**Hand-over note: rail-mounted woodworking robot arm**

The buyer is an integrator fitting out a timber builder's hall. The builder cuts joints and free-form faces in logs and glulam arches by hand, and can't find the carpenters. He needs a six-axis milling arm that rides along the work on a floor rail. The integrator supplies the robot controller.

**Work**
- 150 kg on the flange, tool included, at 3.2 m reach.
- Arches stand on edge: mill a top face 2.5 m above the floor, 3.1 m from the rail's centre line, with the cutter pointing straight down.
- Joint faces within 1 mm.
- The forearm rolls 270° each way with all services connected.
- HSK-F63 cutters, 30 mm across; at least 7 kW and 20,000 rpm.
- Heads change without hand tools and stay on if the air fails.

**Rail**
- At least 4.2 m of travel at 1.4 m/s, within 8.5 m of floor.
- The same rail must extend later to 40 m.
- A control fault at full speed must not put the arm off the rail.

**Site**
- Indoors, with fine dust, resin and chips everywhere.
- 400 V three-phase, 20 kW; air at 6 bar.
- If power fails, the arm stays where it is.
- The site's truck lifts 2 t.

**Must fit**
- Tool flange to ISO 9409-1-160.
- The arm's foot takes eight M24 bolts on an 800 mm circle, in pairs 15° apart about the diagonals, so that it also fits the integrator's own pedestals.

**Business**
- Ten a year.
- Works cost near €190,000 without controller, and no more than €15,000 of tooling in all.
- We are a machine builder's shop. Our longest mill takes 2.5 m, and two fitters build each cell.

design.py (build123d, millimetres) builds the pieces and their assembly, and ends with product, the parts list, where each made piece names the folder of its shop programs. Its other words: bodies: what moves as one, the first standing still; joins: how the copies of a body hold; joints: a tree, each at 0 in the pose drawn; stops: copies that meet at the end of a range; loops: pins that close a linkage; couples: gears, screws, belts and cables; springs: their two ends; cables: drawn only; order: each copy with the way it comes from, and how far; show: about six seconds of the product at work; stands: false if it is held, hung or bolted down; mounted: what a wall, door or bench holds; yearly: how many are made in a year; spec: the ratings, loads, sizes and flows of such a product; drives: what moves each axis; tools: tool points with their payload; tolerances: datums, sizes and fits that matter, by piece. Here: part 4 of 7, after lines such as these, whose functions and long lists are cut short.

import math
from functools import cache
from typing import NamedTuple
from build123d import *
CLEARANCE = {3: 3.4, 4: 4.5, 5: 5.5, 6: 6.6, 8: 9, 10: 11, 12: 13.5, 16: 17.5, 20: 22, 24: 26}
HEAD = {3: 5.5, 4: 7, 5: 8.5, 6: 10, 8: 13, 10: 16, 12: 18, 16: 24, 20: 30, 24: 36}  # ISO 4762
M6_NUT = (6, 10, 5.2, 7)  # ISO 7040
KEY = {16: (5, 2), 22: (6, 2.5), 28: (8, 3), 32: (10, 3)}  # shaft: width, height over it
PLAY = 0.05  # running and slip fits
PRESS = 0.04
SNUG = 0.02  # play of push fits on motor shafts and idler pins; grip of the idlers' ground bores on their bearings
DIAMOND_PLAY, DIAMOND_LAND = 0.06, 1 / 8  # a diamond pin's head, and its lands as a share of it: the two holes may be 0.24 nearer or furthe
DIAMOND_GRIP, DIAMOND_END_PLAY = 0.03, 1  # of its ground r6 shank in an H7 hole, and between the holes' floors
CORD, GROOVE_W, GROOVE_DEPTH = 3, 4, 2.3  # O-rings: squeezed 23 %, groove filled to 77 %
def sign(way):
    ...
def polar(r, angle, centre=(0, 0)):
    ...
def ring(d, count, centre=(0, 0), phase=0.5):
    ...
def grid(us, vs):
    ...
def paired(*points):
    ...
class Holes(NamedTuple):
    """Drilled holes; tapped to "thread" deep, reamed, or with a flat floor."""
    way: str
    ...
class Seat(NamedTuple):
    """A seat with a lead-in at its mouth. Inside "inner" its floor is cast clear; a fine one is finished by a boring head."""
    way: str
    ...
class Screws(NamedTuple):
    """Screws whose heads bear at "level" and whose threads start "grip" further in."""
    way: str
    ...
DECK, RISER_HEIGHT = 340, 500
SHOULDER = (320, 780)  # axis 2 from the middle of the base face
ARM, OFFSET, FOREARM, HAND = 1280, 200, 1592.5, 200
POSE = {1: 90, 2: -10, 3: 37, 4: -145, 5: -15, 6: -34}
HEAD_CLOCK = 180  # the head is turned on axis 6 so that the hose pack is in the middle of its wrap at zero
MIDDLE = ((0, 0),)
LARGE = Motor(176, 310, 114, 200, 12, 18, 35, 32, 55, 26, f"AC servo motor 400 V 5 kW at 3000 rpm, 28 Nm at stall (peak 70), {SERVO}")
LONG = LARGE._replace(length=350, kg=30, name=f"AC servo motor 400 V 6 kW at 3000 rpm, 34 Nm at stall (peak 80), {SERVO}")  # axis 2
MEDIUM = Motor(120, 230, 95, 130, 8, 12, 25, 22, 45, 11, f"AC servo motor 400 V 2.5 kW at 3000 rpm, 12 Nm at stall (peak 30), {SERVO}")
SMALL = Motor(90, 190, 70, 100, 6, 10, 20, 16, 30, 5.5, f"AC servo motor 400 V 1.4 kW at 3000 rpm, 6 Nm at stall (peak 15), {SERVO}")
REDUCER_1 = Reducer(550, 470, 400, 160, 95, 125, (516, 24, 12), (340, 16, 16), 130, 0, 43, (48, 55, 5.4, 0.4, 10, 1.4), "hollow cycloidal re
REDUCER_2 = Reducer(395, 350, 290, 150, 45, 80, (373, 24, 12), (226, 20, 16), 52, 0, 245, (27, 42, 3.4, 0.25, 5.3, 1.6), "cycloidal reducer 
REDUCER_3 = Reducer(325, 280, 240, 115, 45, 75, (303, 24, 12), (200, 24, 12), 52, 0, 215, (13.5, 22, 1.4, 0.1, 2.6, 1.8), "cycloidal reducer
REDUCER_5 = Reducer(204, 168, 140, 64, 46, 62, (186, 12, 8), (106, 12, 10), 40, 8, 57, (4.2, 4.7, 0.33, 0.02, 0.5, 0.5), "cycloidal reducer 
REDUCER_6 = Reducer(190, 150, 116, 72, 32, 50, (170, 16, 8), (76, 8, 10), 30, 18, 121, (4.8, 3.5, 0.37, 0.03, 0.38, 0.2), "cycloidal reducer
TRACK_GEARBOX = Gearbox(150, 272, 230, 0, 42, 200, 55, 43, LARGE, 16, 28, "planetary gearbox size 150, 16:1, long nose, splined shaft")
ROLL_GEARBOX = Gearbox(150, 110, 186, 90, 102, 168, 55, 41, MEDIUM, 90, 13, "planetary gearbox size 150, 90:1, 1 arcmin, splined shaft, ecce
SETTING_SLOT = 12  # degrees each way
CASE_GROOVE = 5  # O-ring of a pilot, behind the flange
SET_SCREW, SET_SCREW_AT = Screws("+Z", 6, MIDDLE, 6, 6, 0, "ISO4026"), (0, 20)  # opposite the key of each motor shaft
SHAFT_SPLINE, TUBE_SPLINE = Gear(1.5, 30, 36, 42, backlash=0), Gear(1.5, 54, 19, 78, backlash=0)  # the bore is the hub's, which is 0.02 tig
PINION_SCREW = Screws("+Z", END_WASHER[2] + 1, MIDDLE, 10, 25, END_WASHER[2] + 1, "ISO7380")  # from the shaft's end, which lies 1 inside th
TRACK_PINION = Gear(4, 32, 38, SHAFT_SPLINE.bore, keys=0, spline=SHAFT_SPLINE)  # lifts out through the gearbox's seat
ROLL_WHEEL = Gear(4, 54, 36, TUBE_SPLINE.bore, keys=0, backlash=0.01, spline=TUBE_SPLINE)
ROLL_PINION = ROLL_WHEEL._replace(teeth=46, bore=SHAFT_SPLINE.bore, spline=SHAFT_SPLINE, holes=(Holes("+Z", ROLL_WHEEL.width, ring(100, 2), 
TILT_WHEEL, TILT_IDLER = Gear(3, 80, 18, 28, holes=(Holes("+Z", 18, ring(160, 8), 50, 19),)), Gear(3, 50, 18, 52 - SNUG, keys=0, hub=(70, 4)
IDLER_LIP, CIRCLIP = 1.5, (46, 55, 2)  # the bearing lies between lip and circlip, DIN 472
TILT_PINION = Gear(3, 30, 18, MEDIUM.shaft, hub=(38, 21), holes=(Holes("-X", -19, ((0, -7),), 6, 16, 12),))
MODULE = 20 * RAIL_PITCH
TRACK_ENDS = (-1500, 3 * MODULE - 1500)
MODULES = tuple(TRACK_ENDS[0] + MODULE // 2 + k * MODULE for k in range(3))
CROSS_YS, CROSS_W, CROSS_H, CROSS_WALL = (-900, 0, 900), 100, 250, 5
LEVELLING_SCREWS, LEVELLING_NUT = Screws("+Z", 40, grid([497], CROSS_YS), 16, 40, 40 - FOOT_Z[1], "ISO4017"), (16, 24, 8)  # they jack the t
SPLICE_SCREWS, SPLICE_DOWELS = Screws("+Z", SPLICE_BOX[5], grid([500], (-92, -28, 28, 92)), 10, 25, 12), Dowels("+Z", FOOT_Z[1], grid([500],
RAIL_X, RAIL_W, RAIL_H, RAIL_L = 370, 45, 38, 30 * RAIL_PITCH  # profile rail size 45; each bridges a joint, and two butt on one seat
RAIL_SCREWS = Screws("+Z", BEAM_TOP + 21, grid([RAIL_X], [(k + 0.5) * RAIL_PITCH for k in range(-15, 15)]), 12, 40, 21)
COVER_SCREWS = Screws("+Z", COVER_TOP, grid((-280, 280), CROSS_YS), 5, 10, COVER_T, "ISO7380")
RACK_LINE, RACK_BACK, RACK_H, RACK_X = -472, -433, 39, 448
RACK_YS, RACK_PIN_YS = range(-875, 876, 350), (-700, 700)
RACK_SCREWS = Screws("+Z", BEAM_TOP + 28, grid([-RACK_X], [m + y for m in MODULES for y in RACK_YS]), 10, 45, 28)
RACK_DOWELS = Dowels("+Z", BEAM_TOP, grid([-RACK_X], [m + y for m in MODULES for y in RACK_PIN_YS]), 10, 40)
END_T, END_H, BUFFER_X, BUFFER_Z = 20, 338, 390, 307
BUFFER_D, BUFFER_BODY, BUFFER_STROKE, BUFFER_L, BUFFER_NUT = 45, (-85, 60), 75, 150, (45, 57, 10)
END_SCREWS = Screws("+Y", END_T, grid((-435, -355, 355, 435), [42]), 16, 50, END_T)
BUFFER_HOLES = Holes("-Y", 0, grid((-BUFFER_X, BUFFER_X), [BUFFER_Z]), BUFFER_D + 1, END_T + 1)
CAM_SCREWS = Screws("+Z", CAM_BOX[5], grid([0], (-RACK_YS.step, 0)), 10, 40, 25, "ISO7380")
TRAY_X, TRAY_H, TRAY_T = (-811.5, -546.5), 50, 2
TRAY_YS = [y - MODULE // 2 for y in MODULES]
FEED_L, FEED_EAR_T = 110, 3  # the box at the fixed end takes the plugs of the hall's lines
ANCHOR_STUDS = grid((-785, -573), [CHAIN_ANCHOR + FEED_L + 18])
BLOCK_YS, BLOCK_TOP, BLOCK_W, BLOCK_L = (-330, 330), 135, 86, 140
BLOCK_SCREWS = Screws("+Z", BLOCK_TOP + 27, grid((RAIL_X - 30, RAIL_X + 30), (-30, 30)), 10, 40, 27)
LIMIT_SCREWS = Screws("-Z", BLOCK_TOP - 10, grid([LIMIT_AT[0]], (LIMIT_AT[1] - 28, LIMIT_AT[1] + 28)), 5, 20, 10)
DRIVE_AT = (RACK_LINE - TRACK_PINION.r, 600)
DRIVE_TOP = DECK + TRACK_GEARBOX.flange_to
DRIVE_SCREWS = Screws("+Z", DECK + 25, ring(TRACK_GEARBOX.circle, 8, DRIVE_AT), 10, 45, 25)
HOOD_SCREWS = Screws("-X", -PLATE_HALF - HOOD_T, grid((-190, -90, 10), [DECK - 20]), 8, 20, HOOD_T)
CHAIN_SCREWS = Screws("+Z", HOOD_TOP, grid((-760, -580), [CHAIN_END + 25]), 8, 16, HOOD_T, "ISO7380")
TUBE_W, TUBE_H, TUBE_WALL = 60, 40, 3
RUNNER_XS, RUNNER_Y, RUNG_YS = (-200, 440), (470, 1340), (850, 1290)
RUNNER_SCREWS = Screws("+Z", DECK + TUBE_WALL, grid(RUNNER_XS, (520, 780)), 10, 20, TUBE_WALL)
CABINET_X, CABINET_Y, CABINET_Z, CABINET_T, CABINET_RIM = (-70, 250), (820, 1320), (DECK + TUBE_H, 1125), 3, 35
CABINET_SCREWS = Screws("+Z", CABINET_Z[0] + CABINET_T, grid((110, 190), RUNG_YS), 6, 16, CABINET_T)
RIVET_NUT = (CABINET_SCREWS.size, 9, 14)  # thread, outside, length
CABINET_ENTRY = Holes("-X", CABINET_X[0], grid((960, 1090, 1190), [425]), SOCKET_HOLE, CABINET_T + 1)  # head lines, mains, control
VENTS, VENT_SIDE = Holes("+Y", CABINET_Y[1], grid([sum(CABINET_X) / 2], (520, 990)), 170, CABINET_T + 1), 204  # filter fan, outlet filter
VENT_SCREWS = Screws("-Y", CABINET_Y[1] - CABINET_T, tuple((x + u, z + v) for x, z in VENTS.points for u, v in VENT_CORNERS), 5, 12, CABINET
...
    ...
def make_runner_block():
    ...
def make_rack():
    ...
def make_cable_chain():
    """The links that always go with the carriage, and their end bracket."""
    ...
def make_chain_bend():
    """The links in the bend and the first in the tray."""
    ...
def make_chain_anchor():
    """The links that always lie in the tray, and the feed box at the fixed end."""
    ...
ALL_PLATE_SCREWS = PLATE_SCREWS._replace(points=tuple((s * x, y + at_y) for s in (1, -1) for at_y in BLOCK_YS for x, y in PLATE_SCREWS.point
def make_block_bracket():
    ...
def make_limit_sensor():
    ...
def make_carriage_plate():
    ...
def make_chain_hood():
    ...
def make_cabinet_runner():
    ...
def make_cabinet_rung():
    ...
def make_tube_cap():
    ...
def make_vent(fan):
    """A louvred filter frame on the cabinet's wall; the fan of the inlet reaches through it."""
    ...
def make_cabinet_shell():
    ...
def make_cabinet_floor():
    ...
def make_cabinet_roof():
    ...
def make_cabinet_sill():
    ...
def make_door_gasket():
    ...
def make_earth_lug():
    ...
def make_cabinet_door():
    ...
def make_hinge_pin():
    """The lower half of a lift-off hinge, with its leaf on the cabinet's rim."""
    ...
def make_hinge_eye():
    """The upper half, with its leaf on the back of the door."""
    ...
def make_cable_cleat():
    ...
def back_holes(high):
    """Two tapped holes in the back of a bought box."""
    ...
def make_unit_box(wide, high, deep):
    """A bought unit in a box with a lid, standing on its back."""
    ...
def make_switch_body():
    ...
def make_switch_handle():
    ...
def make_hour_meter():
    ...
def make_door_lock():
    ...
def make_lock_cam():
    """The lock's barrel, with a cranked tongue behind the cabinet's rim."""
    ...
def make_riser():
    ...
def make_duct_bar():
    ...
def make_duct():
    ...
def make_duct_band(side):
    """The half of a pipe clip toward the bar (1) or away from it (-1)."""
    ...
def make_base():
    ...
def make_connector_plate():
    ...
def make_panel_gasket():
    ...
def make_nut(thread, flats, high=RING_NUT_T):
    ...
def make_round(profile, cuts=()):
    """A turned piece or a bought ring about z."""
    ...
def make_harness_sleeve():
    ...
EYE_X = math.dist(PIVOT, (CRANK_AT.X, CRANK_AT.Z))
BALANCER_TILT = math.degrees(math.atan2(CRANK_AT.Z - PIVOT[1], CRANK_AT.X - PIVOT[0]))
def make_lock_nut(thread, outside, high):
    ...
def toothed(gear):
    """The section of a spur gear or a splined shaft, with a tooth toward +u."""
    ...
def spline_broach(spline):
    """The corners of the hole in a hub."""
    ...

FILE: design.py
def gear_bore(gear, stock=0):
    """The profile of the bore, from the front face to the back."""
    r, rear, lip = gear.bore / 2, -gear.hub[1], gear.width - IDLER_LIP
    front = ((gear.lip / 2, gear.width), (gear.lip / 2, lip), (r - stock, lip)) if gear.lip else ((r + 0.5, gear.width), (r - stock, gear.width - 0.5 - stock))
    return (*front, (r - stock, rear + 0.5 + stock), (r + 0.5, rear))


CIRCLIP_GROOVE = (CIRCLIP[1], IDLER_LIP - CIRCLIP[2] - 0.15, IDLER_LIP)


def make_gear(gear):
    """An involute spur gear on z = 0, with a tooth and the keyway toward +x."""
    with BuildPart() as wheel:
        prism("Z", toothed(gear), 0, gear.width)
        r, rear = gear.bore / 2, -gear.hub[1]
        if rear:
            prism("Z", disc(gear.hub[0]), rear, 0)
        turned("Z", ((0, gear.width), *gear_bore(gear), (0, rear)), mode=CUT)
        if gear.keys:
            wide, high = KEY[gear.bore]
            prism("Z", oblong(0, r + high + 0.3, -wide / 2, wide / 2), rear, gear.width, CUT)
        if gear.spline:
            prism("Z", outline(spline_broach(gear.spline)), rear, gear.width, CUT)
        if gear.lip:
            prism("Z", disc(CIRCLIP_GROOVE[0]), *CIRCLIP_GROOVE[1:], CUT)
        machine(gear.holes)
    return wheel.part


def add_key(shaft, start, end, mode=ADD):
    wide, high = KEY[shaft]
    play = PLAY * (mode == ADD)
    prism("Z", oblong(0, shaft / 2 + high - play, (play - wide) / 2, (wide - play) / 2), start, end, mode)


def motor_section(m, inset=0):
    half = m.side / 2 - inset
    cut = (m.circle / 2 - m.size - inset) * math.sqrt(2) - half
    return fourfold(((half, cut), (cut, half)), m.side / 16)


def make_motor_housing(m):
    bore, seat, length = 0.41 * m.side, m.shaft + 4, m.length
    with BuildPart() as housing:
        prism("Z", centred(m.side, m.side) & disc(m.circle + 2.4 * m.size), -m.flange, 0)
        prism("Z", motor_section(m, 2), -0.8 * length, -m.flange)
        prism("Z", motor_section(m), -length, -0.8 * length)
        fillet(rim(housing, "Z", 0), m.side / 20)
        prism("Z", disc(m.spigot - PLAY), 0, 4)
        face_groove(m.o_ring)
        prism("X", centred(32, 40, 6, (0, m.plug[2])), m.side / 2 - 4, m.plug[0])
        turned("Z", ((0, 5), (m.shaft / 2 + 3, 5), (m.shaft / 2 + 3, -4), (seat, -4), (seat, -18), (bore, -18), (bore, -0.64 * length), (seat, -0.64 * length), (seat, -0.64 * length - 14),
                     (bore, -0.64 * length - 14), (bore, 6 - length), (0, 6 - length)), mode=CUT)
        machine([*m.screws("-Z", 0).clear(), Holes("-Z", -length, ring(0.75 * m.side, 4, phase=0), m.size, 3)])
    return housing.part


def make_motor_stator(m):
    return make_round(sleeve(0.5 * m.side, 0.82 * m.side, -0.61 * m.length, -26))


def make_motor_bearing(m):
    return make_round(sleeve(m.shaft + 4 + PLAY, 2 * m.shaft + 8, -14, 0))


def make_motor_brake(m):
    return make_round(sleeve(m.shaft + 5, 0.82 * m.side, -0.86 * m.length, -0.64 * m.length - 14))


def make_motor_resolver(m):
    return make_round(sleeve(m.shaft + 5, 0.5 * m.side, 6 - m.length, -0.89 * m.length))


def make_motor_rotor(m):
    r, journal, magnets, rear = (m.shaft - SNUG) / 2, m.shaft / 2 + 2, 0.25 * m.side - 1, -0.64 * m.length + PLAY
    with BuildPart() as rotor:
        turned("Z", ((0, m.stub), (r - 1, m.stub), (r, m.stub - 1), (r, 4), (journal, 4), (journal, -18 - PLAY), (journal + 4, -18 - PLAY), (journal + 4, -30), (magnets, -30), (magnets, rear + 12),
                     (journal + 4, rear + 12), (journal + 4, rear), (journal, rear), (journal, 9 - m.length), (0, 9 - m.length)))
        add_key(m.shaft, 10, m.stub - 2)
    return rotor.part


def reducer_race(r):
    """Inside and outside radius of a reducer's main bearings."""
    half = (r.body - r.carrier) / 5
    return r.carrier / 2 - half, r.carrier / 2 + half


def carrier_holes(r):
    return r.carrier_screws("+Z", 0, 1.5 * r.carrier_ring[2], 0).tapped()


def lid_holes(r, motor):
    return motor.screws("-Z", -r.length - r.lid).tapped()


def make_reducer_case(r, motor=None):
    out, body, length, end = reducer_race(r)[1], (r.body - PLAY) / 2, r.length, -r.length - r.lid
    pilot = max(-r.flange_to - 15, end + 1)
    inside = ((r.bore / 2 - 4, end), (r.bore / 2 - 4, -length), (out, -length)) if r.lid else ((out, end),)
    with BuildPart() as case:
        turned("Z", ((out, -6), (body - 1, -6), (body, -7), (body, -r.flange_from), (r.flange / 2, -r.flange_from), (r.flange / 2, -r.flange_to), (body, -r.flange_to), (body, pilot), (body - 4, pilot), (body - 4, end),
                     *inside, (out, -0.7 * length), (r.carrier / 2, -0.7 * length), (r.carrier / 2, -0.4 * length), (out, -0.4 * length)))
        machine(r.case_screws("+Z", 0, 0).clear())
        if motor:
            machine([lid_holes(r, motor), Holes("-Z", end, MIDDLE, motor.spigot, 5), Holes("-Z", end, MIDDLE, r.bore, r.lid)])
        else:
            pilot_groove(r.body, r.groove)
    return case.part


def reducer_posts(r, play=0):
    inner = reducer_race(r)[0]
    return [disc(0.6 * (inner - r.bore / 2) + play, p) for p in ring(inner + r.bore / 2, 6)]


def make_reducer_carrier(r, *dowels):
    seat, face, length, bore = reducer_race(r)[0] - PLAY / 2, (r.carrier - PLAY) / 2, r.length, r.bore / 2
    middle = bore if r.bore > 100 else 0
    with BuildPart() as carrier:
        turned("Z", ((middle, 0), (face - 0.5, 0), (face, -0.5), (face, PLAY - 0.26 * length), (seat, PLAY - 0.26 * length), (seat, -0.4 * length), (middle, -0.4 * length)))
        prism("Z", reducer_posts(r), -0.7 * length, -0.4 * length)
        turned("Z", ((bore, -0.7 * length), (seat, -0.7 * length), (seat, -PLAY - 0.84 * length), (face, -PLAY - 0.84 * length), (face, 2 - length), (bore, 2 - length)))
        machine([carrier_holes(r), *(pins.below()._replace(way="+Z", level=0) for pins in dowels)])
        if middle:
            face_groove(CARRIER_O_RING)
    return carrier.part


def make_reducer_bearing(r):
    inner, outer = reducer_race(r)
    return make_round(sleeve(2 * inner, 2 * outer, -0.14 * r.length, 0))


def make_reducer_seal(r):
    return make_round(sleeve(0.985 * r.carrier, 2 * reducer_race(r)[1], -7 - 0.1 * r.length, -7))


def make_reducer_disc(r):
    with BuildPart() as wheel:
        prism("Z", disc(r.carrier - 4, (2, 0)), -0.13 * r.length, 0)
        prism("Z", [disc(r.bore + 6), *reducer_posts(r, 5)], -r.length, 0, CUT)
    return wheel.part


INPUT_GEARS = {  # by axis: across, length, motor
    0: (47, 70, LARGE),
    1: (2 * CENTRE_PINION_R, MOTOR_1_FACE - CENTRE_GEAR_Z[0], LARGE),
    2: (REDUCER_2.bore - 1, MOTOR_2_FACE - SHOULDER_FACE - 0.4 * REDUCER_2.length - 0.2, LONG),
    3: (REDUCER_3.bore - 1, MOTOR_3_FACE - ELBOW_FACE - 0.4 * REDUCER_3.length - 0.2, LARGE),
    4: (47, 70, MEDIUM),
    6: (REDUCER_6.bore - 1, 0.6 * REDUCER_6.length + REDUCER_6.lid - 0.2, SMALL),
}


def set_screw_hole(d, motor):
    wall = (d - motor.shaft) / 2
    return Holes("-X", -d / 2, (SET_SCREW_AT,), SET_SCREW.size, wall + 2, wall + 1)

def make_input_gear(d, length, motor):
    """The gear that comes with a reducer and is keyed on the motor's shaft; z = 0 is the motor's flange."""
    with BuildPart() as gear:
        turned("Z", ((motor.shaft / 2 + 1, 6), (d / 2, 6), (d / 2, length), (0, length), (0, motor.stub), (motor.shaft / 2, motor.stub), (motor.shaft / 2, 7)))
        add_key(motor.shaft, 6, motor.stub, CUT)
        machine([set_screw_hole(d, motor)])
    return gear.part


def make_centre_gear():
    bore, hub = SLEEVE_D / 2 + 1, (REDUCER_1.bore - PLAY) / 2
    low, top = CENTRE_GEAR_Z
    return make_round(((bore, 320), (hub, 320), (hub, 358 + PLAY), (78, 358 + PLAY), (78, low), (CENTRE_GEAR_R - 0.5, low), (CENTRE_GEAR_R - 0.5, top), (78, top), (78, GEAR_ROOF - 2.2), (bore, GEAR_ROOF - 2.2)))


def make_tilt_input_shaft():
    r, end, lid = REDUCER_5, TILT_GEARS_Y - TILT_WHEEL.width - TILT_FACE, REDUCER_5.bore / 2 - 4 - PLAY / 2
    with BuildPart() as shaft:
        turned("Z", ((0, -0.4 * r.length - PLAY), (r.bore / 2 - PLAY, -0.4 * r.length - PLAY), (r.bore / 2 - PLAY, PLAY - r.length), (lid, PLAY - r.length), (lid, -r.length - r.lid - PLAY),
                     (r.bore / 2, -r.length - r.lid - PLAY), (r.bore / 2, end + TILT_WHEEL.width), ((TILT_WHEEL.bore + PRESS) / 2, end + TILT_WHEEL.width), ((TILT_WHEEL.bore + PRESS) / 2, end), (0, end)))
        add_key(TILT_WHEEL.bore, end + 1, end + TILT_WHEEL.width)
    return shaft.part


def gearbox_holes(g):
    return g.motor.screws("-Z", 0).tapped()


def make_gearbox_case(g, size, sunk):
    body, neck, pilot = (g.body - PLAY) / 2, g.neck / 2, (0, g.eccentric)
    with BuildPart() as case:
        turned("Z", ((0, 0), (body, 0), (body, g.length - 1), (body - 1, g.length), (0, g.length)), pilot)
        turned("Z", sleeve(g.body - 2, g.flange, g.flange_from, g.flange_to), pilot)
        turned("Z", ((0, 0), (0, g.length), (neck, g.length), (neck, 90), (55, 90), (55, 30), (30, 30), (30, 5), (g.motor.spigot / 2, 5), (g.motor.spigot / 2, 0)), mode=CUT)
        machine([gearbox_holes(g)])
        if g.eccentric:
            pilot_groove(g.body, g.flange_from - 2 * CASE_GROOVE, pilot)
            with BuildSketch(Plane.XY.offset(g.flange_from)):
                for k in range(8):
                    SlotArc(Edge.make_three_point_arc(*(polar(g.circle / 2, 45 * (k + 0.5) + a, pilot) for a in (-SETTING_SLOT, 0, SETTING_SLOT))), CLEARANCE[size])
            extrude(amount=g.flange_to - g.flange_from, mode=CUT)
        else:
            machine(Screws("-Z", g.flange_from + sunk, ring(g.circle, 8), size, 0, g.flange_to - g.flange_from - sunk).clear(sunk))
    return case.part


def end_hole(g):
    return PINION_SCREW.tapped()._replace(level=g.length + g.stub)


def make_gearbox_output(g):
    neck = (g.neck - PLAY) / 2
    with BuildPart() as output:
        turned("Z", ((24, 30 + PLAY), (54, 30 + PLAY), (54, 90 - PLAY), (neck, 90 - PLAY), (neck, g.length + 6), (0, g.length + 6), (0, 70 + PLAY), (24, 70 + PLAY)))
        prism("Z", toothed(SHAFT_SPLINE), g.length + 6, g.length + g.stub)
        machine([end_hole(g)])
    return output.part


# ================================================================ milling head
SPACER_PROFILE = ((40, -6), (FLANGE_PILOT / 2 - 1, -6), ((FLANGE_PILOT - PLAY) / 2, -5), ((FLANGE_PILOT - PLAY) / 2, 0), (FLANGE_D / 2 - 1, 0), (FLANGE_D / 2, 1), (FLANGE_D / 2, SPACER_L - 1), (FLANGE_D / 2 - 1, SPACER_L), (40, SPACER_L))
SPACER_CUTS = [*SPACER_SCREWS.clear(SPACER_L - SPACER_SCREWS.level), CHANGER_SCREWS.tapped(), Holes("-X", 0, DOWEL_AT, FLANGE_PIN[0], FLANGE_PIN_SEAT, reamed=True), clamp_holes("-Z", SPACER_FLAT, (SPACER_L / 2, 0), 90),
               SPACER_DOWELS.below()]
ADAPTER_BOX = (*ADAPTER_X, -SIDE_Y, SIDE_Y, -140, 110)
ADAPTER_CUTS = [Seat("+X", ADAPTER_X[1], (0, 0), 80, 25.5), *ADAPTER_SCREWS.clear(11), *SIDE_SCREWS.clear(11), CHANGER_DOWELS.above(), ADAPTER_DOWELS.below()]
ALL_BEARER_SCREWS = BEARER_SCREWS._replace(points=tuple((y, z + middle) for middle in BEARER_ZS for y, z in BEARER_SCREWS.points))
END_BAR_CUTS = [END_BAR_SCREWS.tapped(grid((340, 370), [0]))._replace(way=way, level=sign(way) * (SIDE_Y - SIDE_T)) for way in ("-Y", "+Y")]
BEARER_BOX = (*BEARER_X, -SIDE_Y, SIDE_Y, -BEARER_L / 2, BEARER_L / 2)
BEARER_CUTS = [Seat("+X", BEARER_X[1], (0, 0), 110, 50), *BEARER_SCREWS.clear(BEARER_X[1] - BEARER_SCREWS.level), MOUNT_SCREWS.tapped(grid((-87, 87), (-50, 50))),
               BEARER_DOWELS.above(grid((-130, 130), [BEARER_PIN_Z])), MOUNT_DOWELS.below(grid((-87, 87), [0]))]
MOUNT_BOX = (*MOUNT_X, -MOUNT_HALF, MOUNT_HALF, *MOUNT_Z)
MOUNT_CUTS = [*MOUNT_SCREWS.clear(12), *SPINDLE_SCREWS.clear(12), MOUNT_DOWELS.above(), SPINDLE_DOWELS.below()]
VALVE_PLATE_CUTS = [*VALVE_PLATE_SCREWS.clear(), *VALVE_SCREWS.clear()]
SCANNER_PLATE_CUTS = [*SCANNER_PLATE_SCREWS.clear(), *SCANNER_SCREWS.clear()]
SIDE_BOX = (*SIDE_X, -SIDE_Y, SIDE_T - SIDE_Y, *SIDE_Z)
SIDE_CUTS = [Holes("-Y", -SIDE_Y, SIDE_HOLES, 8, SIDE_T + 1), *END_BAR_SCREWS.clear(), *(s.tapped(tuple(p for p in s.points if p[0] < 0)) for s in (SIDE_SCREWS, ALL_BEARER_SCREWS)),
             ADAPTER_DOWELS.above(ADAPTER_DOWELS.points[:1]), BEARER_DOWELS.below(BEARER_DOWELS.points[:2])]
END_BAR_BOX = (*SIDE_X, SIDE_T - SIDE_Y, SIDE_Y - SIDE_T, -20, 20)


def make_block(box, cuts):
    with BuildPart() as block:
        prism("Z", oblong(*box[:4]), *box[4:])
        machine(cuts)
    return block.part


def make_tool_spacer():
    with BuildPart() as spacer:
        turned("X", SPACER_PROFILE)
        prism("Z", oblong(-1, SPACER_L + 1, -50, 50), SPACER_FLAT - 10, SPACER_FLAT, CUT)
        machine(SPACER_CUTS)
    return spacer.part


def make_changer_half(start, end):
    """One half of the tool changer, with its air, power and signal modules."""
    with BuildPart() as half:
        turned("X", sleeve(70, CHANGER_D, start, end, 4))
        prism("X", [centred(46, 90, 6, polar(CHANGER_D / 2 + 8, a), a) for a in (0, 180, 270)], start + 8, end - 8)
        prism("X", [disc(26, polar(CHANGER_D / 2 + 14, a + b)) for a in (0, 180, 270) for b in (-11, 11)], start + 1, end - 1)
        turned("X", [(r, CHANGER_SPLIT + x) for r, x in CHANGER_LOCK], mode=CUT if start == CHANGER_SPLIT else ADD)
        if end == CHANGER_SPLIT:
            prism("Z", centred(60, 70, 4, LOCK_VALVE_AT), CHANGER_D / 2 - 10, LOCK_VALVE_Z[0])
        machine([*CHANGER_SCREWS.clear(140), ADAPTER_SCREWS.tapped(), LOCK_VALVE_SCREWS.tapped(), SPACER_DOWELS.above(), CHANGER_DOWELS.below()])
    return half.part


def make_lock_valve():
    """Its two outlets meet the ports of the changer's piston in the pad under it."""
    with BuildPart() as valve:
        prism("Z", centred(56, 68, 4, LOCK_VALVE_AT), *LOCK_VALVE_Z)
        chamfer(rim(valve, "Z", -1), 2)
        machine(LOCK_VALVE_SCREWS.clear(6))
    return valve.part


def make_adapter_plate():
    return make_block(ADAPTER_BOX, ADAPTER_CUTS)


def make_side_bar():
    return make_block(SIDE_BOX, SIDE_CUTS)


def make_end_bar():
    return make_block(END_BAR_BOX, END_BAR_CUTS)


def make_spindle_bearer():
    return make_block(BEARER_BOX, BEARER_CUTS)


def make_spindle_mount():
    return make_block(MOUNT_BOX, MOUNT_CUTS)


SPINDLE_AT = (SPINDLE_X, 0)


def make_spindle_case():
    with BuildPart() as case:
        prism("Z", Pos(*SPINDLE_AT) * fourfold(((SPINDLE_SIDE / 2, SPINDLE_SIDE / 2 - 8), (SPINDLE_SIDE / 2 - 8, SPINDLE_SIDE / 2))), *SPINDLE_Z)
        turned("Z", ((0, SPINDLE_Z[0]), (52, SPINDLE_Z[0]), (52, SPINDLE_Z[1] - 25), (20, SPINDLE_Z[1] - 25), (20, SPINDLE_Z[1]), (0, SPINDLE_Z[1])), SPINDLE_AT, CUT)
        machine([SPINDLE_SCREWS.tapped(), SPINDLE_DOWELS.above()])
    return case.part


def make_spindle_nose():
    with BuildPart() as nose:
        prism("Z", centred(SPINDLE_SIDE - 4, SPINDLE_SIDE - 4, 14, SPINDLE_AT), SPINDLE_Z[0] - 20, SPINDLE_Z[0])
        turned("Z", ((0, SPINDLE_NOSE), (51, SPINDLE_NOSE, 5), (54, SPINDLE_Z[0] - 40, 10), (64, SPINDLE_Z[0] - 20), (0, SPINDLE_Z[0] - 20)), SPINDLE_AT)
        prism("Z", disc(50, SPINDLE_AT), SPINDLE_NOSE, SPINDLE_Z[0], CUT)
    return nose.part


def make_spindle_cowl():
    """Fan cowl with its grille, and the terminal box."""
    outer = SPINDLE_X + SPINDLE_SIDE / 2
    with BuildPart() as cowl:
        prism("Z", oblong(MOUNT_X[1] + 14, outer + 14, -SPINDLE_SIDE / 2, SPINDLE_SIDE / 2, 16), SPINDLE_Z[1], SPINDLE_BACK)
        fillet(rim(cowl, "Z", -1), 14)
        prism("Y", oblong(outer, outer + 44, -258, -80, 8), -50, 50)
        for d in (30, 54, 78, 102):
            turned("Z", sleeve(d - 12, d, SPINDLE_BACK - 8, SPINDLE_BACK + 1), (SPINDLE_X + 14, 0), CUT)
    return cowl.part


def make_spindle_shaft():
    low, top, r = SPINDLE_Z[0] + PLAY, SPINDLE_Z[1] - 25 - PLAY, 25 - PLAY / 2
    return make_round(((19, SPINDLE_NOSE - 2), (r, SPINDLE_NOSE - 2), (r, low), (31, low), (31, top), (20 - PLAY / 2, top), (20 - PLAY / 2, SPINDLE_Z[1] - 2), (0, SPINDLE_Z[1] - 2), (0, SPINDLE_NOSE + 26), (19, SPINDLE_NOSE + 26)))


def make_tool_holder():
    face, r = SPINDLE_NOSE - 2, CUTTER_D / 2
    return make_round(((0, face + 25), (18, face + 25), (19, face + 23), (19, face), (31.5, face), (31.5, face - 14), (24, face - 18), (24, face - 50), (33, face - 50), (33, face - 80), (24, face - 92), (r, face - 92), (r, face - 35), (0, face - 35)))


def make_cutter():
    with BuildPart() as cutter:
        turned("Z", ((0, CUTTER_TIP), (CUTTER_D / 2, CUTTER_TIP), (CUTTER_D / 2, SPINDLE_NOSE - 37), (0, SPINDLE_NOSE - 37)))
        prism("Z", [Rot(0, 0, a) * outline(((6, 0, 2), (17, 2), (12, 14))) for a in (0, 120, 240)], CUTTER_TIP, CUTTER_TIP + 165, CUT)
    return cutter.part


def make_valve_plate():
    with BuildPart() as plate:
        prism("Y", outline(VALVE_PLATE), TOOL_PLATE_Y, TOOL_PLATE_Y + TOOL_PLATE_T)
        machine(VALVE_PLATE_CUTS)
    return plate.part


def make_scanner_plate():
    with BuildPart() as plate:
        prism("Y", outline(SCANNER_PLATE), TOOL_PLATE_Y, TOOL_PLATE_Y + TOOL_PLATE_T)
        machine(SCANNER_PLATE_CUTS)
    return plate.part


def make_air_valve():
    with BuildPart() as valve:
        prism("Z", centred(14, 90, 3), 0, 14)
        turned("Y", ((0, -66), (6, -66), (6, -55), (11, -55, 2), (11, 55, 2), (6, 55), (6, 66), (0, 66)), (0, 18))
        machine([back_holes(100)])
    return valve.part


# ================================================================ clamps and fasteners
def make_clamp(bore, r, wide, rise, screws):
    """A split clamp on z = 0 for a conduit along x."""
    with BuildPart() as clamp:
        prism("X", outline(((-r, 0), (r, 0), (r, rise + r, r), (-r, rise + r, r))), -wide / 2, wide / 2)
        prism("X", disc(bore, (0, rise)), -wide, wide, CUT)
        fillet([e for f in clamp.faces().filter_by(Axis.X) for e in f.edges() if e.center().Z > 1], wide / 8)
        prism("Z", centred(wide + 2, 2 * r + 2) - centred(wide - 2, 2 * r - 2, wide / 8), rise - 3, rise - 2, CUT)  # seam of the two halves
        prism("Y", centred(wide / 2, r / 2, 2, (0, rise - r / 5)), r - 2, r + 5)  # latch
        machine(screws.clear(rise + r))
    return clamp.part


@cache
def make_screw(size, length, standard="ISO4762"):
    r = size / 2
    if standard in ("ISO4026", "ISO4017"):
        high, head = 0, ()
    elif standard == "ISO7380":
        high, head = 0.55 * size, ((0.875 * size, 0), (0.875 * size, 0.1 * size), (0.7 * size, 0.33 * size), (0.38 * size, 0.55 * size))
    else:
        high, head = size, ((HEAD[size] / 2, 0), (HEAD[size] / 2, 0.9 * size), (HEAD[size] / 2 - 0.1 * size, size))
    with BuildPart() as screw:
        turned("Z", ((0, -length), (r - 0.6, -length), (r, 0.6 - length), (r, 0), *head, (0, high)))
        with BuildSketch(Plane.XY.offset(high)):
            RegularPolygon({"ISO4026": 0.25, "ISO7380": 0.3, "ISO4762": 0.4, "ISO4017": 0.75}[standard] * size, 6, major_radius=False)
        if standard == "ISO4017":
            extrude(amount=0.625 * size)
        else:
            extrude(amount=-0.55 * (high or size), mode=CUT)
    return screw.part


def make_ring(bore, outside, width):
    """A bought bearing, seal, bush or washer on z = 0."""
    return make_round(sleeve(bore, outside, 0, width))


def make_circlip():
    with BuildPart() as clip:
        add(make_ring(*CIRCLIP))
        prism("Z", oblong(0, CIRCLIP[1], -6, 6), 0, CIRCLIP[2], CUT)
    return clip.part


def make_o_ring(bore):
    with BuildPart() as o_ring:
        Torus((bore + CORD) / 2, CORD / 2)
    return o_ring.part


def make_dowel(d, length):
    return make_round(((0, 0), (0.4 * d, 0), (d / 2, 0.1 * d), (d / 2, length - 0.1 * d), (0.4 * d, length), (0, length)))


def make_diamond_pin(d, length):
    """A round shank, and a head that bears on two lands across x, each with a lead of 15 degrees"""
    r, head, land = (d + DIAMOND_GRIP) / 2, (d - DIAMOND_PLAY) / 2, DIAMOND_LAND * d / 2
    tip = land + r * math.tan(math.radians(30))
    with BuildPart() as diamond:
        turned("Z", ((0, 0), (0.46 * d, 0), (r, 0.15 * d), (r, length / 2), (head, length / 2), (head, length - 0.15 * d), (0.46 * d, length), (0, length)))
        prism("Z", disc(2 * d) - outline(paired((tip, 0), (land, r), (-land, r), (-tip, 0))), length / 2, length, CUT)
    return diamond.part


def make_stud():
    r = STUD_D / 2
    return make_round(((0, 0), (r, 0), (r, STUD_L - 0.6), (r - 0.6, STUD_L), (0, STUD_L)))


def make_stiff_nut(thread, flats, high, over_all):
    """A nut with a nylon insert."""
    with BuildPart() as nut:
        add(make_nut(thread, flats, high))
        turned("Z", ((thread / 2, high), (0.47 * flats, high), (0.4 * flats, over_all), (thread / 2, over_all)))
    return nut.part


def make_conduit_clamp(bore=CONDUIT_D + 2):
    return make_clamp(bore, CLAMP_R, CLAMP_W, CLAMP_RISE, CLAMP_SCREWS)


def make_conduit_sleeve():
    """A bell-mouthed collar round the conduit, with its band, and a neck that the clamp grips."""
    r, neck, big, (near, far) = SLIDE_BORE / 2, SLIDE_NECK / 2, SLIDE_D / 2, SLIDE_X
    return make_round(((r, 1), (neck, 1), (neck, near - 7), (neck + 4, near - 7), (neck + 4, near), (big, near, 3), (big, near + 6), (big + 1, near + 6), (big + 1, far - 8), (big, far - 8), (big, far, 5), (r, far, 8)))


def make_cable_star():
    """A slit rubber insert that the conduit clamp squeezes onto the four hoses."""
    with BuildPart() as star:
        prism("X", disc(CONDUIT_D + 2), *STAR_X)
        prism("X", [disc(HOSE_D, p) for p in STAR_HOLES], *STAR_X, CUT)
    return star.part


def make_wrist_grommet():
    """A slit rubber plug that its hole squeezes onto the four leads; their pull draws its lip against the web."""
    r, (start, end), (lip, t) = (GROMMET_D + GROMMET_SQUEEZE) / 2, GROMMET_X, GROMMET_LIP
    with BuildPart() as grommet:
        turned("X", ((0, start), (r - 2, start), (r, start + 4), (r, end), (lip / 2, end), (lip / 2, end + t), (0, end + t)))
        prism("X", [disc(RESOLVER_D if resolver else LEAD_D[axis], polar(LEAD_LANE, angle, LEADS_AT)) for (axis, resolver), angle in WRIST_LEADS.items()], start, end + t, CUT)
    return grommet.part


def make_bearing_ring(size, outer, tapered):
    """The inner or outer ring of a bought bearing; they meet on a cone, or in a groove."""
    bore, outside, width = size
    mid, rise = (bore + outside) / 4 + PLAY * outer, (outside - bore) / 12
    start, edge = 0.2 * width * (outer and tapered), (outside if outer else bore) / 2
    race = ((mid + rise - 2 * rise * start / width, start), (mid - rise, width)) if tapered else ((mid - rise, 0), (mid + rise, width / 2), (mid - rise, width))
    return make_round(((edge, start), *race, (edge, width)))


# ================================================================ where the links and units lie
FLOOR, HALF_TURN = Pos(), Rot(0, 0, 180)
ON_DECK = Pos(0, 0, DECK)
BASE = Pos(0, 0, DECK + RISER_HEIGHT) * Rot(0, 0, -90)
FRAME = BASE * Rot(0, 0, POSE[1])
BALANCER = FRAME * Pos(PIVOT[0], BALANCER_Y, PIVOT[1]) * Rot(0, -BALANCER_TILT, 0)
LOWER = FRAME * Pos(SHOULDER[0], 0, SHOULDER[1]) * Rot(0, POSE[2], 0)
ELBOW = LOWER * Pos(0, 0, ARM) * Rot(0, POSE[3], 0)
FORE = ELBOW * Pos(0, 0, OFFSET) * Rot(POSE[4], 0, 0)
WRIST = FORE * Pos(FOREARM, 0, 0)
TILT = WRIST * Rot(0, POSE[5], 0)
TOOL = TILT * Pos(HAND, 0, 0) * Rot(POSE[6] + HEAD_CLOCK, 0, 0)

ALONG_TRACK = [Pos(0, y) for y in MODULES]
BOTH_SIDES = [place * side for side in (FLOOR, HALF_TURN) for place in ALONG_TRACK]
BOTH_ENDS = [Pos(0, TRACK_ENDS[0]) * HALF_TURN, Pos(0, TRACK_ENDS[1])]
RAILS = [Pos(0, MODULES[1] + y) * side for side in (FLOOR, HALF_TURN) for y in (-RAIL_L / 2, RAIL_L / 2)]
SPLICES = [Pos(0, y + MODULE / 2) * side for side in (FLOOR, HALF_TURN) for y in MODULES[:2]]
BRACES = [end * Pos(x, 0) for end in BOTH_ENDS for x, _ in BUFFER_HOLES.points]
BUFFERS = [end * at("-Y", 0, p) for end in BOTH_ENDS for p in BUFFER_HOLES.points]
LIMIT_BARS = [Pos(RACK_X, MODULES[0] + RACK_YS[2]), Pos(RACK_X, MODULES[2] + RACK_YS[4]) * HALF_TURN]
BLOCKS = [Pos(0, y) * side for side in (FLOOR, HALF_TURN) for y in BLOCK_YS]
BOARD = BASE * at("+X", BOARD_SCREWS.level - BOARD_T, BOARD_AT)
BOARD_COVER, POWER = BASE * at("+X", BOX_END, BOARD_AT), BASE * at("-X", PANEL_SCREWS.level, POWER_AT)
LARGE_MOTORS = [at("-Z", DRIVE_TOP, DRIVE_AT, -90), FRAME * at("-Z", MOTOR_1_FACE, MOTOR_1_AT), ELBOW * at("-Y", MOTOR_3_FACE, turn=180)]
LONG_MOTORS = [FRAME * at("-Y", MOTOR_2_FACE, SHOULDER, 180)]
MEDIUM_MOTORS = [ELBOW * at("-X", MOTOR_4_FACE, PINION_AXIS), WRIST * at("-Y", MOTOR_5_FACE, MOTOR_5_AT, 180)]
SMALL_MOTORS = [TILT * at("+X", MOTOR_6_FACE)]
ROLL_OUTPUT = ELBOW * at("-X", MOTOR_4_FACE, PINION_AXIS, (180 - POSE[4] * ROLL_WHEEL.teeth) / ROLL_PINION.teeth)
TILT_ROTOR = WRIST * at("-Y", MOTOR_5_FACE, MOTOR_5_AT, 180 / TILT_PINION.teeth)
SHAFT_ENDS = [(body, place * Pos(0, 0, g.length + g.stub)) for body, place, g in (("track pinion", LARGE_MOTORS[0], TRACK_GEARBOX), ("roll pinion", ROLL_OUTPUT, ROLL_GEARBOX))]
ROTORS = [*LARGE_MOTORS[:2], *LONG_MOTORS, LARGE_MOTORS[2], MEDIUM_MOTORS[0], TILT_ROTOR, *SMALL_MOTORS]  # by axis; axis 0 is the track
MOTOR_BY_AXIS, MOTOR_BODIES = (LARGE, LARGE, LONG, LARGE, MEDIUM, MEDIUM, SMALL), ("carriage", "frame", "frame", "elbow", "elbow", "forearm", "tilt")
IDLERS = [WRIST * at("-Y", TILT_GEARS_Y, (x, 0), turn) for x, turn in zip(IDLER_XS, (180 / TILT_IDLER.teeth, 0))]
CASE = {1: FRAME * at("-Z", BASE_TOP), 2: FRAME * at("-Y", SHOULDER_FACE, SHOULDER), 3: ELBOW * at("-Y", ELBOW_FACE), 5: WRIST * at("+Y", TILT_FACE), 6: TILT * at("+X", HAND - FLANGE_T)}
CARRIER = {1: BASE * at("-Z", BASE_TOP), 2: LOWER * at("-Y", SHOULDER_FACE), 3: LOWER * at("-Y", ELBOW_FACE, (0, ARM)), 5: TILT * at("+Y", TILT_FACE), 6: TOOL * at("+X", -FLANGE_T)}
FRONT_RACE, REAR_RACE, SUPPORT_RACE = FORE * at("-X", FRONT_BEARING_X + FRONT_BEARING[2]), FORE * at("+X", REAR_BEARING_X), WRIST * at("-Y", TILT_SIDE)
CLAMPS = [("frame", FRAME * at("-Y", DRESS_SCREWS.level, DRESS_CLAMP_AT, DRESS_CLAMP_TURN)), *(("lower arm", LOWER * at("-Y", ARM_PAD, (ARM_CLAMP_X, z), 90)) for z in ARM_CLAMP_ZS),
          ("elbow", ELBOW * at("-Y", ELBOW_PLATE_SCREWS.level, ELBOW_CLAMP_AT)), ("forearm", FORE * at("+Y", TUBE_PAD, TUBE_CLAMP_AT, TUBE_CLAMP_TURN)),
          ("forearm", WRIST * at("+Y", WRIST_HALF + WRIST_COVER, WRIST_CLAMP_AT, WRIST_CLAMP_TURN)), ("tool", TOOL * at("-Z", SPACER_FLAT, (SPACER_L / 2, 0), 90))]
STAR = CLAMPS[4][1] * Pos(0, 0, CLAMP_RISE)
SOCKET_PLACES = [*(BASE * at("-X", PANEL_SCREWS.level, p) for p in SOCKETS), *(at("-X", CABINET_X[0], p) for p in CABINET_ENTRY.points)]
COUPLING_PLACES = [*(ELBOW * at("+X", HOSE_PLATE_X[0] + HOSE_PLATE_T, p) for p in COUPLINGS), BASE * at("-X", PANEL_SCREWS.level, AIR_INLET)]
RELEASE = BASE * at("-X", PANEL_SCREWS.level, RELEASE_AT)
CLIPS = [("carriage", BASE * at("-X", BASE_CLIP_X, BASE_CLIP_AT, 180)), ("frame", FRAME * at("+Z", FRAME_CLIP_Z, turn=FRAME_CLIP_TURN))]
EARTH_STUDS = [at("+X", CABINET_X[0], WALL_EARTH, -90), at("-X", DOOR_SCREWS.level, DOOR_EARTH, -90), BASE * at("+X", PANEL_SCREWS.level, PANEL_EARTH, 180)]
EARTH_LUGS = [*(place * Pos(0, 0, PANEL_T) for place in EARTH_STUDS), BASE * at("-X", BASE_CLIP_X, EARTH_SCREW.points[0], 180), FRAME * at("+Z", FRAME_CLIP_Z, FRAME_EARTH, FRAME_CLIP_TURN)]
ARM_PINS = [LOWER * at("-Y", ARM_IN, p) for p in ARM_STOPS]
TRUNNIONS, CRANK_PIN = [FRAME * at(way, BALANCER_Y + sign(way) * TRUNNION_SEAT, PIVOT) for way in ("-Y", "+Y")], LOWER * at("-Y", EAR_Y[1] + 3, CRANK)
EYE = BALANCER * at("-Y", 0, (EYE_X, 0))
IN_GROOVE = Pos(0, 0, -GROOVE_DEPTH / 2)
FAR_SIDE = TOOL * Pos(0, 0, sum(SIDE_Z)) * Rot(180, 0, 0)

# Each O-ring: its bore, then the body and place of every use.
O_RINGS = {
    **{f"{size} motor O-ring": (motor.o_ring, [(MOTOR_BODIES[axis], ROTORS[axis] * IN_GROOVE) for axis in axes])
       for size, motor, axes in (("Large", LARGE, range(4)), ("Medium", MEDIUM, (4, 5)), ("Small", SMALL, (6,)))},
    **{f"Case {axis} O-ring": (r.body - 5, [(MOTOR_BODIES[axis], CASE[axis] * Pos(0, 0, r.groove))]) for axis, r in ((1, REDUCER_1), (2, REDUCER_2), (3, REDUCER_3), (5, REDUCER_5))},
    "Case 4 O-ring": (ROLL_GEARBOX.body - 5, [("elbow", MEDIUM_MOTORS[0] * Pos(0, ROLL_GEARBOX.eccentric, ROLL_GEARBOX.flange_from - 2 * CASE_GROOVE))]),
    "Carrier O-ring": (CARRIER_O_RING, [("carriage", CARRIER[1] * IN_GROOVE)]),
    "Sleeve O-ring": (SLEEVE_D - 5, [("carriage", BASE * Pos(0, 0, SLEEVE_GROOVE))]),
    "Motor plate O-ring": (PLATE_O_RING, [("forearm", MEDIUM_MOTORS[1] * IN_GROOVE)]),
}

# Each set of screws: its pattern, then the body and place of every use.
# Screws of reducers and links are class 12.9; in the aluminium castings, which come from the foundry at T6, M8 is drawn to 18 kN, M10 to 32 and M12 to 42.
# All go in with medium threadlocker, which also seals those that reach into oil.
FASTENERS = {
    "Levelling screw": (LEVELLING_SCREWS, [("track", p) for p in BOTH_SIDES]),
    "Splice screw": (SPLICE_SCREWS, [("track", p) for p in SPLICES]),
    "Rail screw": (RAIL_SCREWS, [("track", p) for p in RAILS]),
    "Limit bar screw": (CAM_SCREWS, [("track", p) for p in LIMIT_BARS]),
    "Rack screw": (RACK_SCREWS, [("track", FLOOR)]),
    "Cover screw": (COVER_SCREWS, [("track", p) for p in ALONG_TRACK]),
    "End screw": (END_SCREWS, [("track", p) for p in BOTH_ENDS]),
    "Block screw": (BLOCK_SCREWS, [("carriage", p) for p in BLOCKS]),
    "Sensor screw": (LIMIT_SCREWS, [("carriage", BLOCKS[1])]),
    "Plate screw": (ALL_PLATE_SCREWS, [("carriage", FLOOR)]),
    "Drive screw": (DRIVE_SCREWS, [("carriage", FLOOR)]),
    "Track motor screw": (LARGE.screws("+Z", DRIVE_TOP, DRIVE_AT), [("carriage", FLOOR)]),
    "Hood screw": (HOOD_SCREWS, [("carriage", FLOOR)]),
    "Chain screw": (CHAIN_SCREWS, [("carriage", FLOOR)]),
    "Runner screw": (RUNNER_SCREWS, [("carriage", FLOOR)]),
    "Cabinet screw": (CABINET_SCREWS, [("carriage", FLOOR)]),
    "Door screw": (DOOR_SCREWS, [("carriage", FLOOR)]),
    "Cleat screw": (CLEAT_SCREWS, [("carriage", FLOOR)]),
    "Vent screw": (VENT_SCREWS, [("carriage", FLOOR)]),
    "Switchgear screw": (GEAR_SCREWS, [("carriage", FLOOR)]),
    "Riser bolt": (RISER_BOLTS, [("carriage", ON_DECK)]),
    "Riser side bolt": (RISER_SIDE_BOLTS, [("carriage", ON_DECK)]),
    "Bar screw": (BAR_SCREWS, [("carriage", ON_DECK)]),
    "Band screw": (BAND_SCREWS, [("carriage", ON_DECK)]),
    "Ear screw": (EAR_SCREWS, [("carriage", ON_DECK * Pos(x, 0)) for x in BAND_XS]),
    "Earth screw": (EARTH_SCREW, [("carriage", BASE)]),
    "Frame earth screw": (FRAME_EARTH_SCREW, [("frame", FRAME)]),
    "Clip screw": (CLIP_SCREWS, CLIPS),
    "Base bolt": (BASE_BOLTS, [("carriage", BASE)]),
    "Base screw": (BASE_SCREWS, [("carriage", BASE)]),
    "Panel screw": (PANEL_SCREWS, [("carriage", BASE)]),
    "Board screw": (BOARD_SCREWS, [("carriage", BASE)]),
    "Board case screw": (BOARD_CASE_FIXING, [("carriage", BOARD_COVER)]),
    "Connector screw": (POWER_FIXING, [("carriage", POWER)]),
    "Drum screw": (DRUM_SCREWS, [("frame", FRAME)]),
    "Cheek screw": (CHEEK_SCREWS, [("frame", FRAME)]),
    "Motor 1 screw": (MOTOR_1_SCREWS, [("frame", FRAME)]),
    "Motor 2 screw": (MOTOR_2_SCREWS, [("frame", FRAME)]),
    "Deck oil screw": (DECK_PLUGS, [("frame", FRAME)]),
    "Cheek oil screw": (CHEEK_PLUGS, [("frame", FRAME)]),
    "Cradle screw": (CRADLE_SCREWS, [("frame", FRAME)]),
    "Dress plate screw": (DRESS_SCREWS, [("frame", FRAME)]),
    "Harness clamp screw": (HARNESS_CLAMP_SCREWS, [("frame", FRAME * at("-Y", POST_FACE, HARNESS_CLAMP_AT, HARNESS_CLAMP_TURN))]),
    "Lid screw": (LID_SCREWS, [("balancer", BALANCER)]),
    "Guide screw": (GUIDE_SCREWS, [("balancer", BALANCER)]),
    "Eye screw": (EYE_SCREW, [("balancer rod", EYE)]),
    "Shoulder screw": (SHOULDER_SCREWS, [("lower arm", LOWER)]),
    "Elbow screw": (ELBOW_SCREWS, [("lower arm", LOWER)]),
    "Cap screw": (CAP_SCREWS[0], [("lower arm", LOWER), ("lower arm", LOWER * Pos(0, ELBOW_FACE - SHOULDER_FACE, ARM))]),
    "Buffer screw": (BUMPER_SCREW, [("lower arm", LOWER)]),
    "Housing screw": (HOUSING_SCREWS, [("elbow", ELBOW)]),
    "Hub oil screw": (HUB_PLUGS[0], [("elbow", ELBOW), ("elbow", ELBOW * Rot(0, -90, 0))]),
    "Gusset oil screw": (GUSSET_PLUGS, [("elbow", ELBOW)]),
    "Motor 3 screw": (MOTOR_3_SCREWS, [("elbow", ELBOW)]),
    "Motor 4 screw": (MOTOR_4_SCREWS, [("elbow", ELBOW)]),
    "Gearbox screw": (ROLL_GEARBOX_SCREWS, [("elbow", ELBOW)]),
    "Gear cover screw": (GEAR_COVER_SCREWS, [("elbow", ELBOW)]),
    "Elbow plate screw": (ELBOW_PLATE_SCREWS, [("elbow", ELBOW)]),
    "Hose plate screw": (HOSE_PLATE_SCREWS, [("elbow", ELBOW)]),
    "Joint screw": (JOINT_SCREWS, [("forearm", FORE)]),
    "Root screw": (ROOT_SCREWS, [("forearm", FORE)]),
    "Gear side screw": (GEAR_SIDE_SCREWS, [("forearm", WRIST)]),
    "Cable side screw": (CABLE_SIDE_SCREWS, [("forearm", WRIST)]),
    "Fork screw": (FORK_SCREWS, [("forearm", WRIST)]),
    "Motor plate screw": (MOTOR_PLATE_SCREWS, [("forearm", WRIST)]),
    "Motor 5 screw": (MOTOR_5_SCREWS, [("forearm", WRIST)]),
    "Idler screw": (IDLER_SCREWS, [("forearm", WRIST)]),
    "Support screw": (SUPPORT_SCREWS, [("forearm", WRIST)]),
    "Wrist oil screw": (WRIST_PLUGS, [("forearm", WRIST)]),
    "Tilt screw": (TILT_SCREWS, [("tilt", TILT)]),
    "Nose screw": (NOSE_SCREWS, [("tilt", TILT)]),
    "Motor 6 screw": (MOTOR_6_SCREWS, [("tilt", TILT)]),
    "Flange screw": (FLANGE_SCREWS, [("tool", TOOL)]),
    "Spacer screw": (SPACER_SCREWS, [("tool", TOOL)]),
    "Changer screw": (CHANGER_SCREWS, [("tool", TOOL)]),
    "Lock valve screw": (LOCK_VALVE_SCREWS, [("tool", TOOL)]),
    "Adapter screw": (ADAPTER_SCREWS, [("tool", TOOL)]),
    "Side screw": (SIDE_SCREWS, [("tool", TOOL)]),
    "End bar screw": (END_BAR_SCREWS, [("tool", TOOL), ("tool", FAR_SIDE)]),
    "Bearer screw": (ALL_BEARER_SCREWS, [("tool", TOOL)]),
    "Mount screw": (MOUNT_SCREWS, [("tool", TOOL)]),
    "Spindle screw": (SPINDLE_SCREWS, [("tool", TOOL)]),
    "Valve plate screw": (VALVE_PLATE_SCREWS, [("tool", TOOL)]),
    "Valve screw": (VALVE_SCREWS, [("tool", TOOL)]),
    "Scanner plate screw": (SCANNER_PLATE_SCREWS, [("tool", TOOL)]),
    "Scanner screw": (SCANNER_SCREWS, [("tool", TOOL)]),
    "Clamp screw": (CLAMP_SCREWS, CLAMPS[1:3] + CLAMPS[4:]),
    "Short clamp screw": (SHORT_CLAMP_SCREWS, [CLAMPS[0], CLAMPS[3]]),
    "Pinion screw": (PINION_SCREW, SHAFT_ENDS),
    "Set screw": (SET_SCREW, [(f"rotor {axis}", place * at("-X", (SNUG - motor.shaft) / 2, SET_SCREW_AT)) for axis, (motor, place) in enumerate(zip(MOTOR_BY_AXIS, ROTORS))]),
}


def round_and_diamond(name, pins, body, place, host):
    """Where two pieces are drilled apart, a round dowel locates the one on the other, and a diamond pin keeps it from turning."""
    first, second = pins.points
    return {f"{name} dowel": (pins._replace(points=(first,)), body, [place], [host]), f"{name} diamond pin": (pins._replace(points=(second,), mate=first), body, [place], [host])}


# Each set of dowels: its pattern, its body, the place of every use, and the copy that each dowel is pressed into.
DOWELS = {
    "Splice dowel": (SPLICE_DOWELS, "track", SPLICES, [f"Foot strip-{k}" for k in (1, 2, 2, 3, 5, 4, 6, 5)]),
    "Rack dowel": (RACK_DOWELS, "track", [FLOOR], [f"Rail beam-{k}" for k in (4, 4, 5, 5, 6, 6)]),
    **round_and_diamond("Riser", BASE_DOWELS, "carriage", ON_DECK, "Carriage plate-1"),
    **round_and_diamond("Base", BASE_DOWELS, "carriage", ON_DECK * Pos(0, 0, RISER_HEIGHT), "Riser-1"),
    "Cradle dowel": (CRADLE_DOWELS, "frame", [FRAME], 2 * ["Turning frame-1"]),
    "Joint dowel": (JOINT_DOWEL, "forearm", [FORE], ["Forearm extension-1"]),
    "Root dowel": (ROOT_DOWEL, "forearm", [FORE], ["Wrist housing-1"]),
    "Tilt dowel": (TILT_DOWELS, "tilt", [TILT], 2 * ["Tilt body-1"]),
    **round_and_diamond("Spacer", SPACER_DOWELS, "tool", TOOL, "Tool spacer-1"),
    **round_and_diamond("Changer", CHANGER_DOWELS, "tool", TOOL, "Changer tool half-1"),
    "Adapter dowel": (ADAPTER_DOWELS, "tool", [TOOL], 2 * ["Adapter plate-1"]),
    "Bearer dowel": (BEARER_DOWELS, "tool", [TOOL], [f"Side bar-{k}" for k in (1, 1, 2, 2)]),
    "Mount dowel": (MOUNT_DOWELS, "tool", [TOOL], ["Front bearer-1", "Rear bearer-1"]),
    **round_and_diamond("Spindle", SPINDLE_DOWELS, "tool", TOOL, "Spindle mount-1"),
}


def placed(places, piece):
    return [place * piece for place in places]


def screw_places(name):
    screws, uses = FASTENERS[name]
    return [(body, place * at(screws.way, screws.level, p)) for body, place in uses for p in screws.points]


def screwed(name):
    screws = FASTENERS[name][0]
    return placed([place for _, place in screw_places(name)], make_screw(screws.size, screws.length, screws.standard))


def on_screws(name, z, piece):
    """A washer or nut on each screw of a name, z from under its head."""
    return placed([place * Pos(0, 0, z) for _, place in screw_places(name)], piece)


def dowelled(name):
    pins, _, places, _ = DOWELS[name]
    (u, v), (mate_u, mate_v) = pins.points[0], pins.mate or pins.points[0]
    turn, make = math.degrees(math.atan2(v - mate_v, u - mate_u)), make_diamond_pin if pins.mate else make_dowel
    return placed([place * at(pins.way, pins.level, p, turn) * Pos(0, 0, -pins.over_all / 2) for place in places for p in pins.points], make(pins.d, pins.over_all))


def switchgear(name):
    middle, *sizes = GEAR_BOXES[name]
    return at("+X", CABINET_X[0] + CABINET_T, middle) * make_unit_box(*sizes)


def sealed(name):
    bore, uses = O_RINGS[name]
    return placed([place for _, place in uses], make_o_ring(bore))


def motor_bearings(places, m):
    return placed([place * Pos(0, 0, z) for place in places for z in (-4, -0.64 * m.length)], make_motor_bearing(m))


def main_bearings(axis, r):
    return placed([CASE[axis] * Pos(0, 0, -share * r.length) for share in (0.26, 0.7)], make_reducer_bearing(r))


def cycloid_discs(axis, r):
    return placed([CARRIER[axis] * Pos(0, 0, -share * r.length) * side for share, side in ((0.4, FLOOR), (0.57, HALF_TURN))], make_reducer_disc(r))


if __name__ == "__main__":
    assembly = Compound(children=[
        *placed(BOTH_SIDES, make_foot_strip()),  # Foot strip
        *placed(BOTH_SIDES, make_rail_beam()),  # Rail beam
        *placed([place * Pos(0, y) for place in ALONG_TRACK for y in CROSS_YS], make_cross_beam()),  # Cross beam
        *on_screws("Levelling screw", -LEVELLING_SCREWS.grip, make_nut(*LEVELLING_NUT)),  # Levelling nut
        *placed(SPLICES, make_splice_plate()),  # Splice plate
        *placed(RAILS, make_rail()),  # Rail
        *placed(LIMIT_BARS, make_limit_bar()),  # Limit bar
        FLOOR * make_rack(),  # Rack-1
        *placed(ALONG_TRACK, make_track_cover()),  # Track cover
        *placed([Pos(0, y) for y in TRAY_YS], make_chain_tray()),  # Chain tray
        *placed(BOTH_ENDS, make_end_plate()),  # End plate
        *placed(BRACES, make_end_foot()),  # End foot
        *placed(BRACES, make_end_gusset()),  # End gusset
        *placed(BUFFERS, make_track_buffer()),  # Track buffer
        *placed([place * Pos(0, 0, z) for z in (0, -END_T - BUFFER_NUT[2]) for place in BUFFERS], make_lock_nut(*BUFFER_NUT)),  # Buffer nut
        *placed(BLOCKS, make_runner_block()),  # Runner block
        *placed(BLOCKS, make_block_bracket()),  # Block bracket
        BLOCKS[1] * make_limit_sensor(),  # Limit sensor-1
        FLOOR * make_carriage_plate(),  # Carriage plate-1
        LARGE_MOTORS[0] * make_gearbox_case(TRACK_GEARBOX, DRIVE_SCREWS.size, DRIVE_TOP - DRIVE_SCREWS.level),  # Track gearbox case-1
        LARGE_MOTORS[0] * make_gearbox_output(TRACK_GEARBOX),  # Track gearbox output-1
        ROTORS[0] * make_input_gear(*INPUT_GEARS[0]),  # Track gearbox sun-1
        LARGE_MOTORS[0] * Pos(0, 0, TRACK_GEARBOX.length + 6) * make_gear(TRACK_PINION),  # Track pinion-1
        FLOOR * make_chain_hood(),  # Chain hood-1
        FLOOR * make_cable_chain(),  # Cable chain-1
        FLOOR * make_chain_bend(),  # Chain bend-1
        FLOOR * make_chain_anchor(),  # Chain anchor-1
        *placed([Pos(*p) for p in ANCHOR_STUDS], make_stud()),  # Anchor stud
        *placed([Pos(*p, TRAY_T + FEED_EAR_T) for p in ANCHOR_STUDS], make_stiff_nut(*M6_NUT)),  # Anchor nut
        *placed([Pos(x, 0) for x in RUNNER_XS], make_cabinet_runner()),  # Cabinet runner
        *placed([Pos(0, y) for y in RUNG_YS], make_cabinet_rung()),  # Cabinet rung
        *placed([at(way, y, (x, DECK + TUBE_H / 2)) for way, y in zip(("-Y", "+Y"), RUNNER_Y) for x in RUNNER_XS], make_tube_cap()),  # Tube cap
        FLOOR * make_cabinet_floor(),  # Cabinet floor-1
        FLOOR * make_cabinet_shell(),  # Cabinet shell-1
        FLOOR * make_cabinet_roof(),  # Cabinet roof-1
        *placed([Pos(0, 0, z) for z in (CABINET_Z[0] + CABINET_T, CABINET_Z[1] - CABINET_RIM)], make_cabinet_sill()),  # Cabinet sill
        *placed([at("-Z", CABINET_Z[0], p) for p in CABINET_SCREWS.points], make_ring(*RIVET_NUT)),  # Rivet nut
        *placed([at("+X", CABINET_X[1] - CABINET_T, p) for p in DOOR_SCREWS.points], make_ring(*DOOR_STANDOFF)),  # Door standoff
        FLOOR * make_door_gasket(),  # Door gasket-1
        FLOOR * make_cabinet_door(),  # Cabinet door-1
        *placed([Pos(0, 0, z) for z in HINGE_ZS], make_hinge_pin()),  # Hinge pin
        *placed([Pos(0, 0, z) for z in HINGE_ZS], make_hinge_eye()),  # Hinge eye
        FLOOR * make_cable_cleat(),  # Cable cleat-1
        *placed(EARTH_STUDS, make_stud()),  # Earth stud
        *placed(EARTH_LUGS, make_earth_lug()),  # Earth lug
        *placed([place * Pos(0, 0, LUG_T) for place in EARTH_LUGS[:3]], make_stiff_nut(*M6_NUT)),  # Earth nut
        at("+Y", VENTS.level, VENTS.points[0]) * make_vent(True),  # Filter fan-1

        at("+Y", VENTS.level, VENTS.points[1]) * make_vent(False),  # Outlet filter-1
        switchgear("Spindle inverter"),  # Spindle inverter-1
        switchgear("Supply unit"),  # Supply unit-1
        switchgear("Stop contactor"),  # Stop contactor-1
        switchgear("Circuit breaker"),  # Circuit breaker-1
        switchgear("Safety relay"),  # Safety relay-1
        at("+X", DOOR_SCREWS.level, SWITCH_AT) * make_switch_body(),  # Main switch-1
        at("+X", DOOR_SCREWS.level, SWITCH_AT) * make_switch_handle(),  # Main switch handle-1
        at("+X", DOOR_SCREWS.level, METER_AT) * make_hour_meter(),  # Hour meter-1
        at("+X", DOOR_SCREWS.level, LOCK_AT) * make_door_lock(),  # Door lock-1
        at("+X", DOOR_SCREWS.level, LOCK_AT) * make_lock_cam(),  # Door lock cam-1
        *placed([at("-X", DOOR_X, p) for p in (SWITCH_AT, METER_AT, LOCK_AT)], make_nut(PANEL_HOLE, 27)),  # Door nut
        ON_DECK * make_riser(),  # Riser-1
        *placed([place * at("+Z", bolts.level - WASHER_T, p) for place, bolts in ((ON_DECK, RISER_BOLTS), (BASE, BASE_BOLTS)) for p in BASE_BOLT_POINTS], make_ring(25, 44, WASHER_T)),  # Washer
        ON_DECK * make_duct_bar(),  # Duct bar-1
        *placed([ON_DECK * at("+Y", BAR_FACE, p) for p in BAR_SCREWS.points], make_ring(10.5, 17, BAR_SIDE - BAR_WALL)),  # Bar sleeve
        *placed([ON_DECK * Pos(x, 0) for x in BAND_XS], make_duct_band(1)),  # Duct band
        *placed([ON_DECK * Pos(x, 0) for x in BAND_XS], make_duct_band(-1)),  # Duct band cap
        ON_DECK * make_duct(),  # Duct-1
        BASE * make_base(),  # Base-1
        BASE * make_harness_sleeve(),  # Harness sleeve-1
        BASE * make_connector_plate(),  # Connector plate-1
        BASE * make_panel_gasket(),  # Panel gasket-1
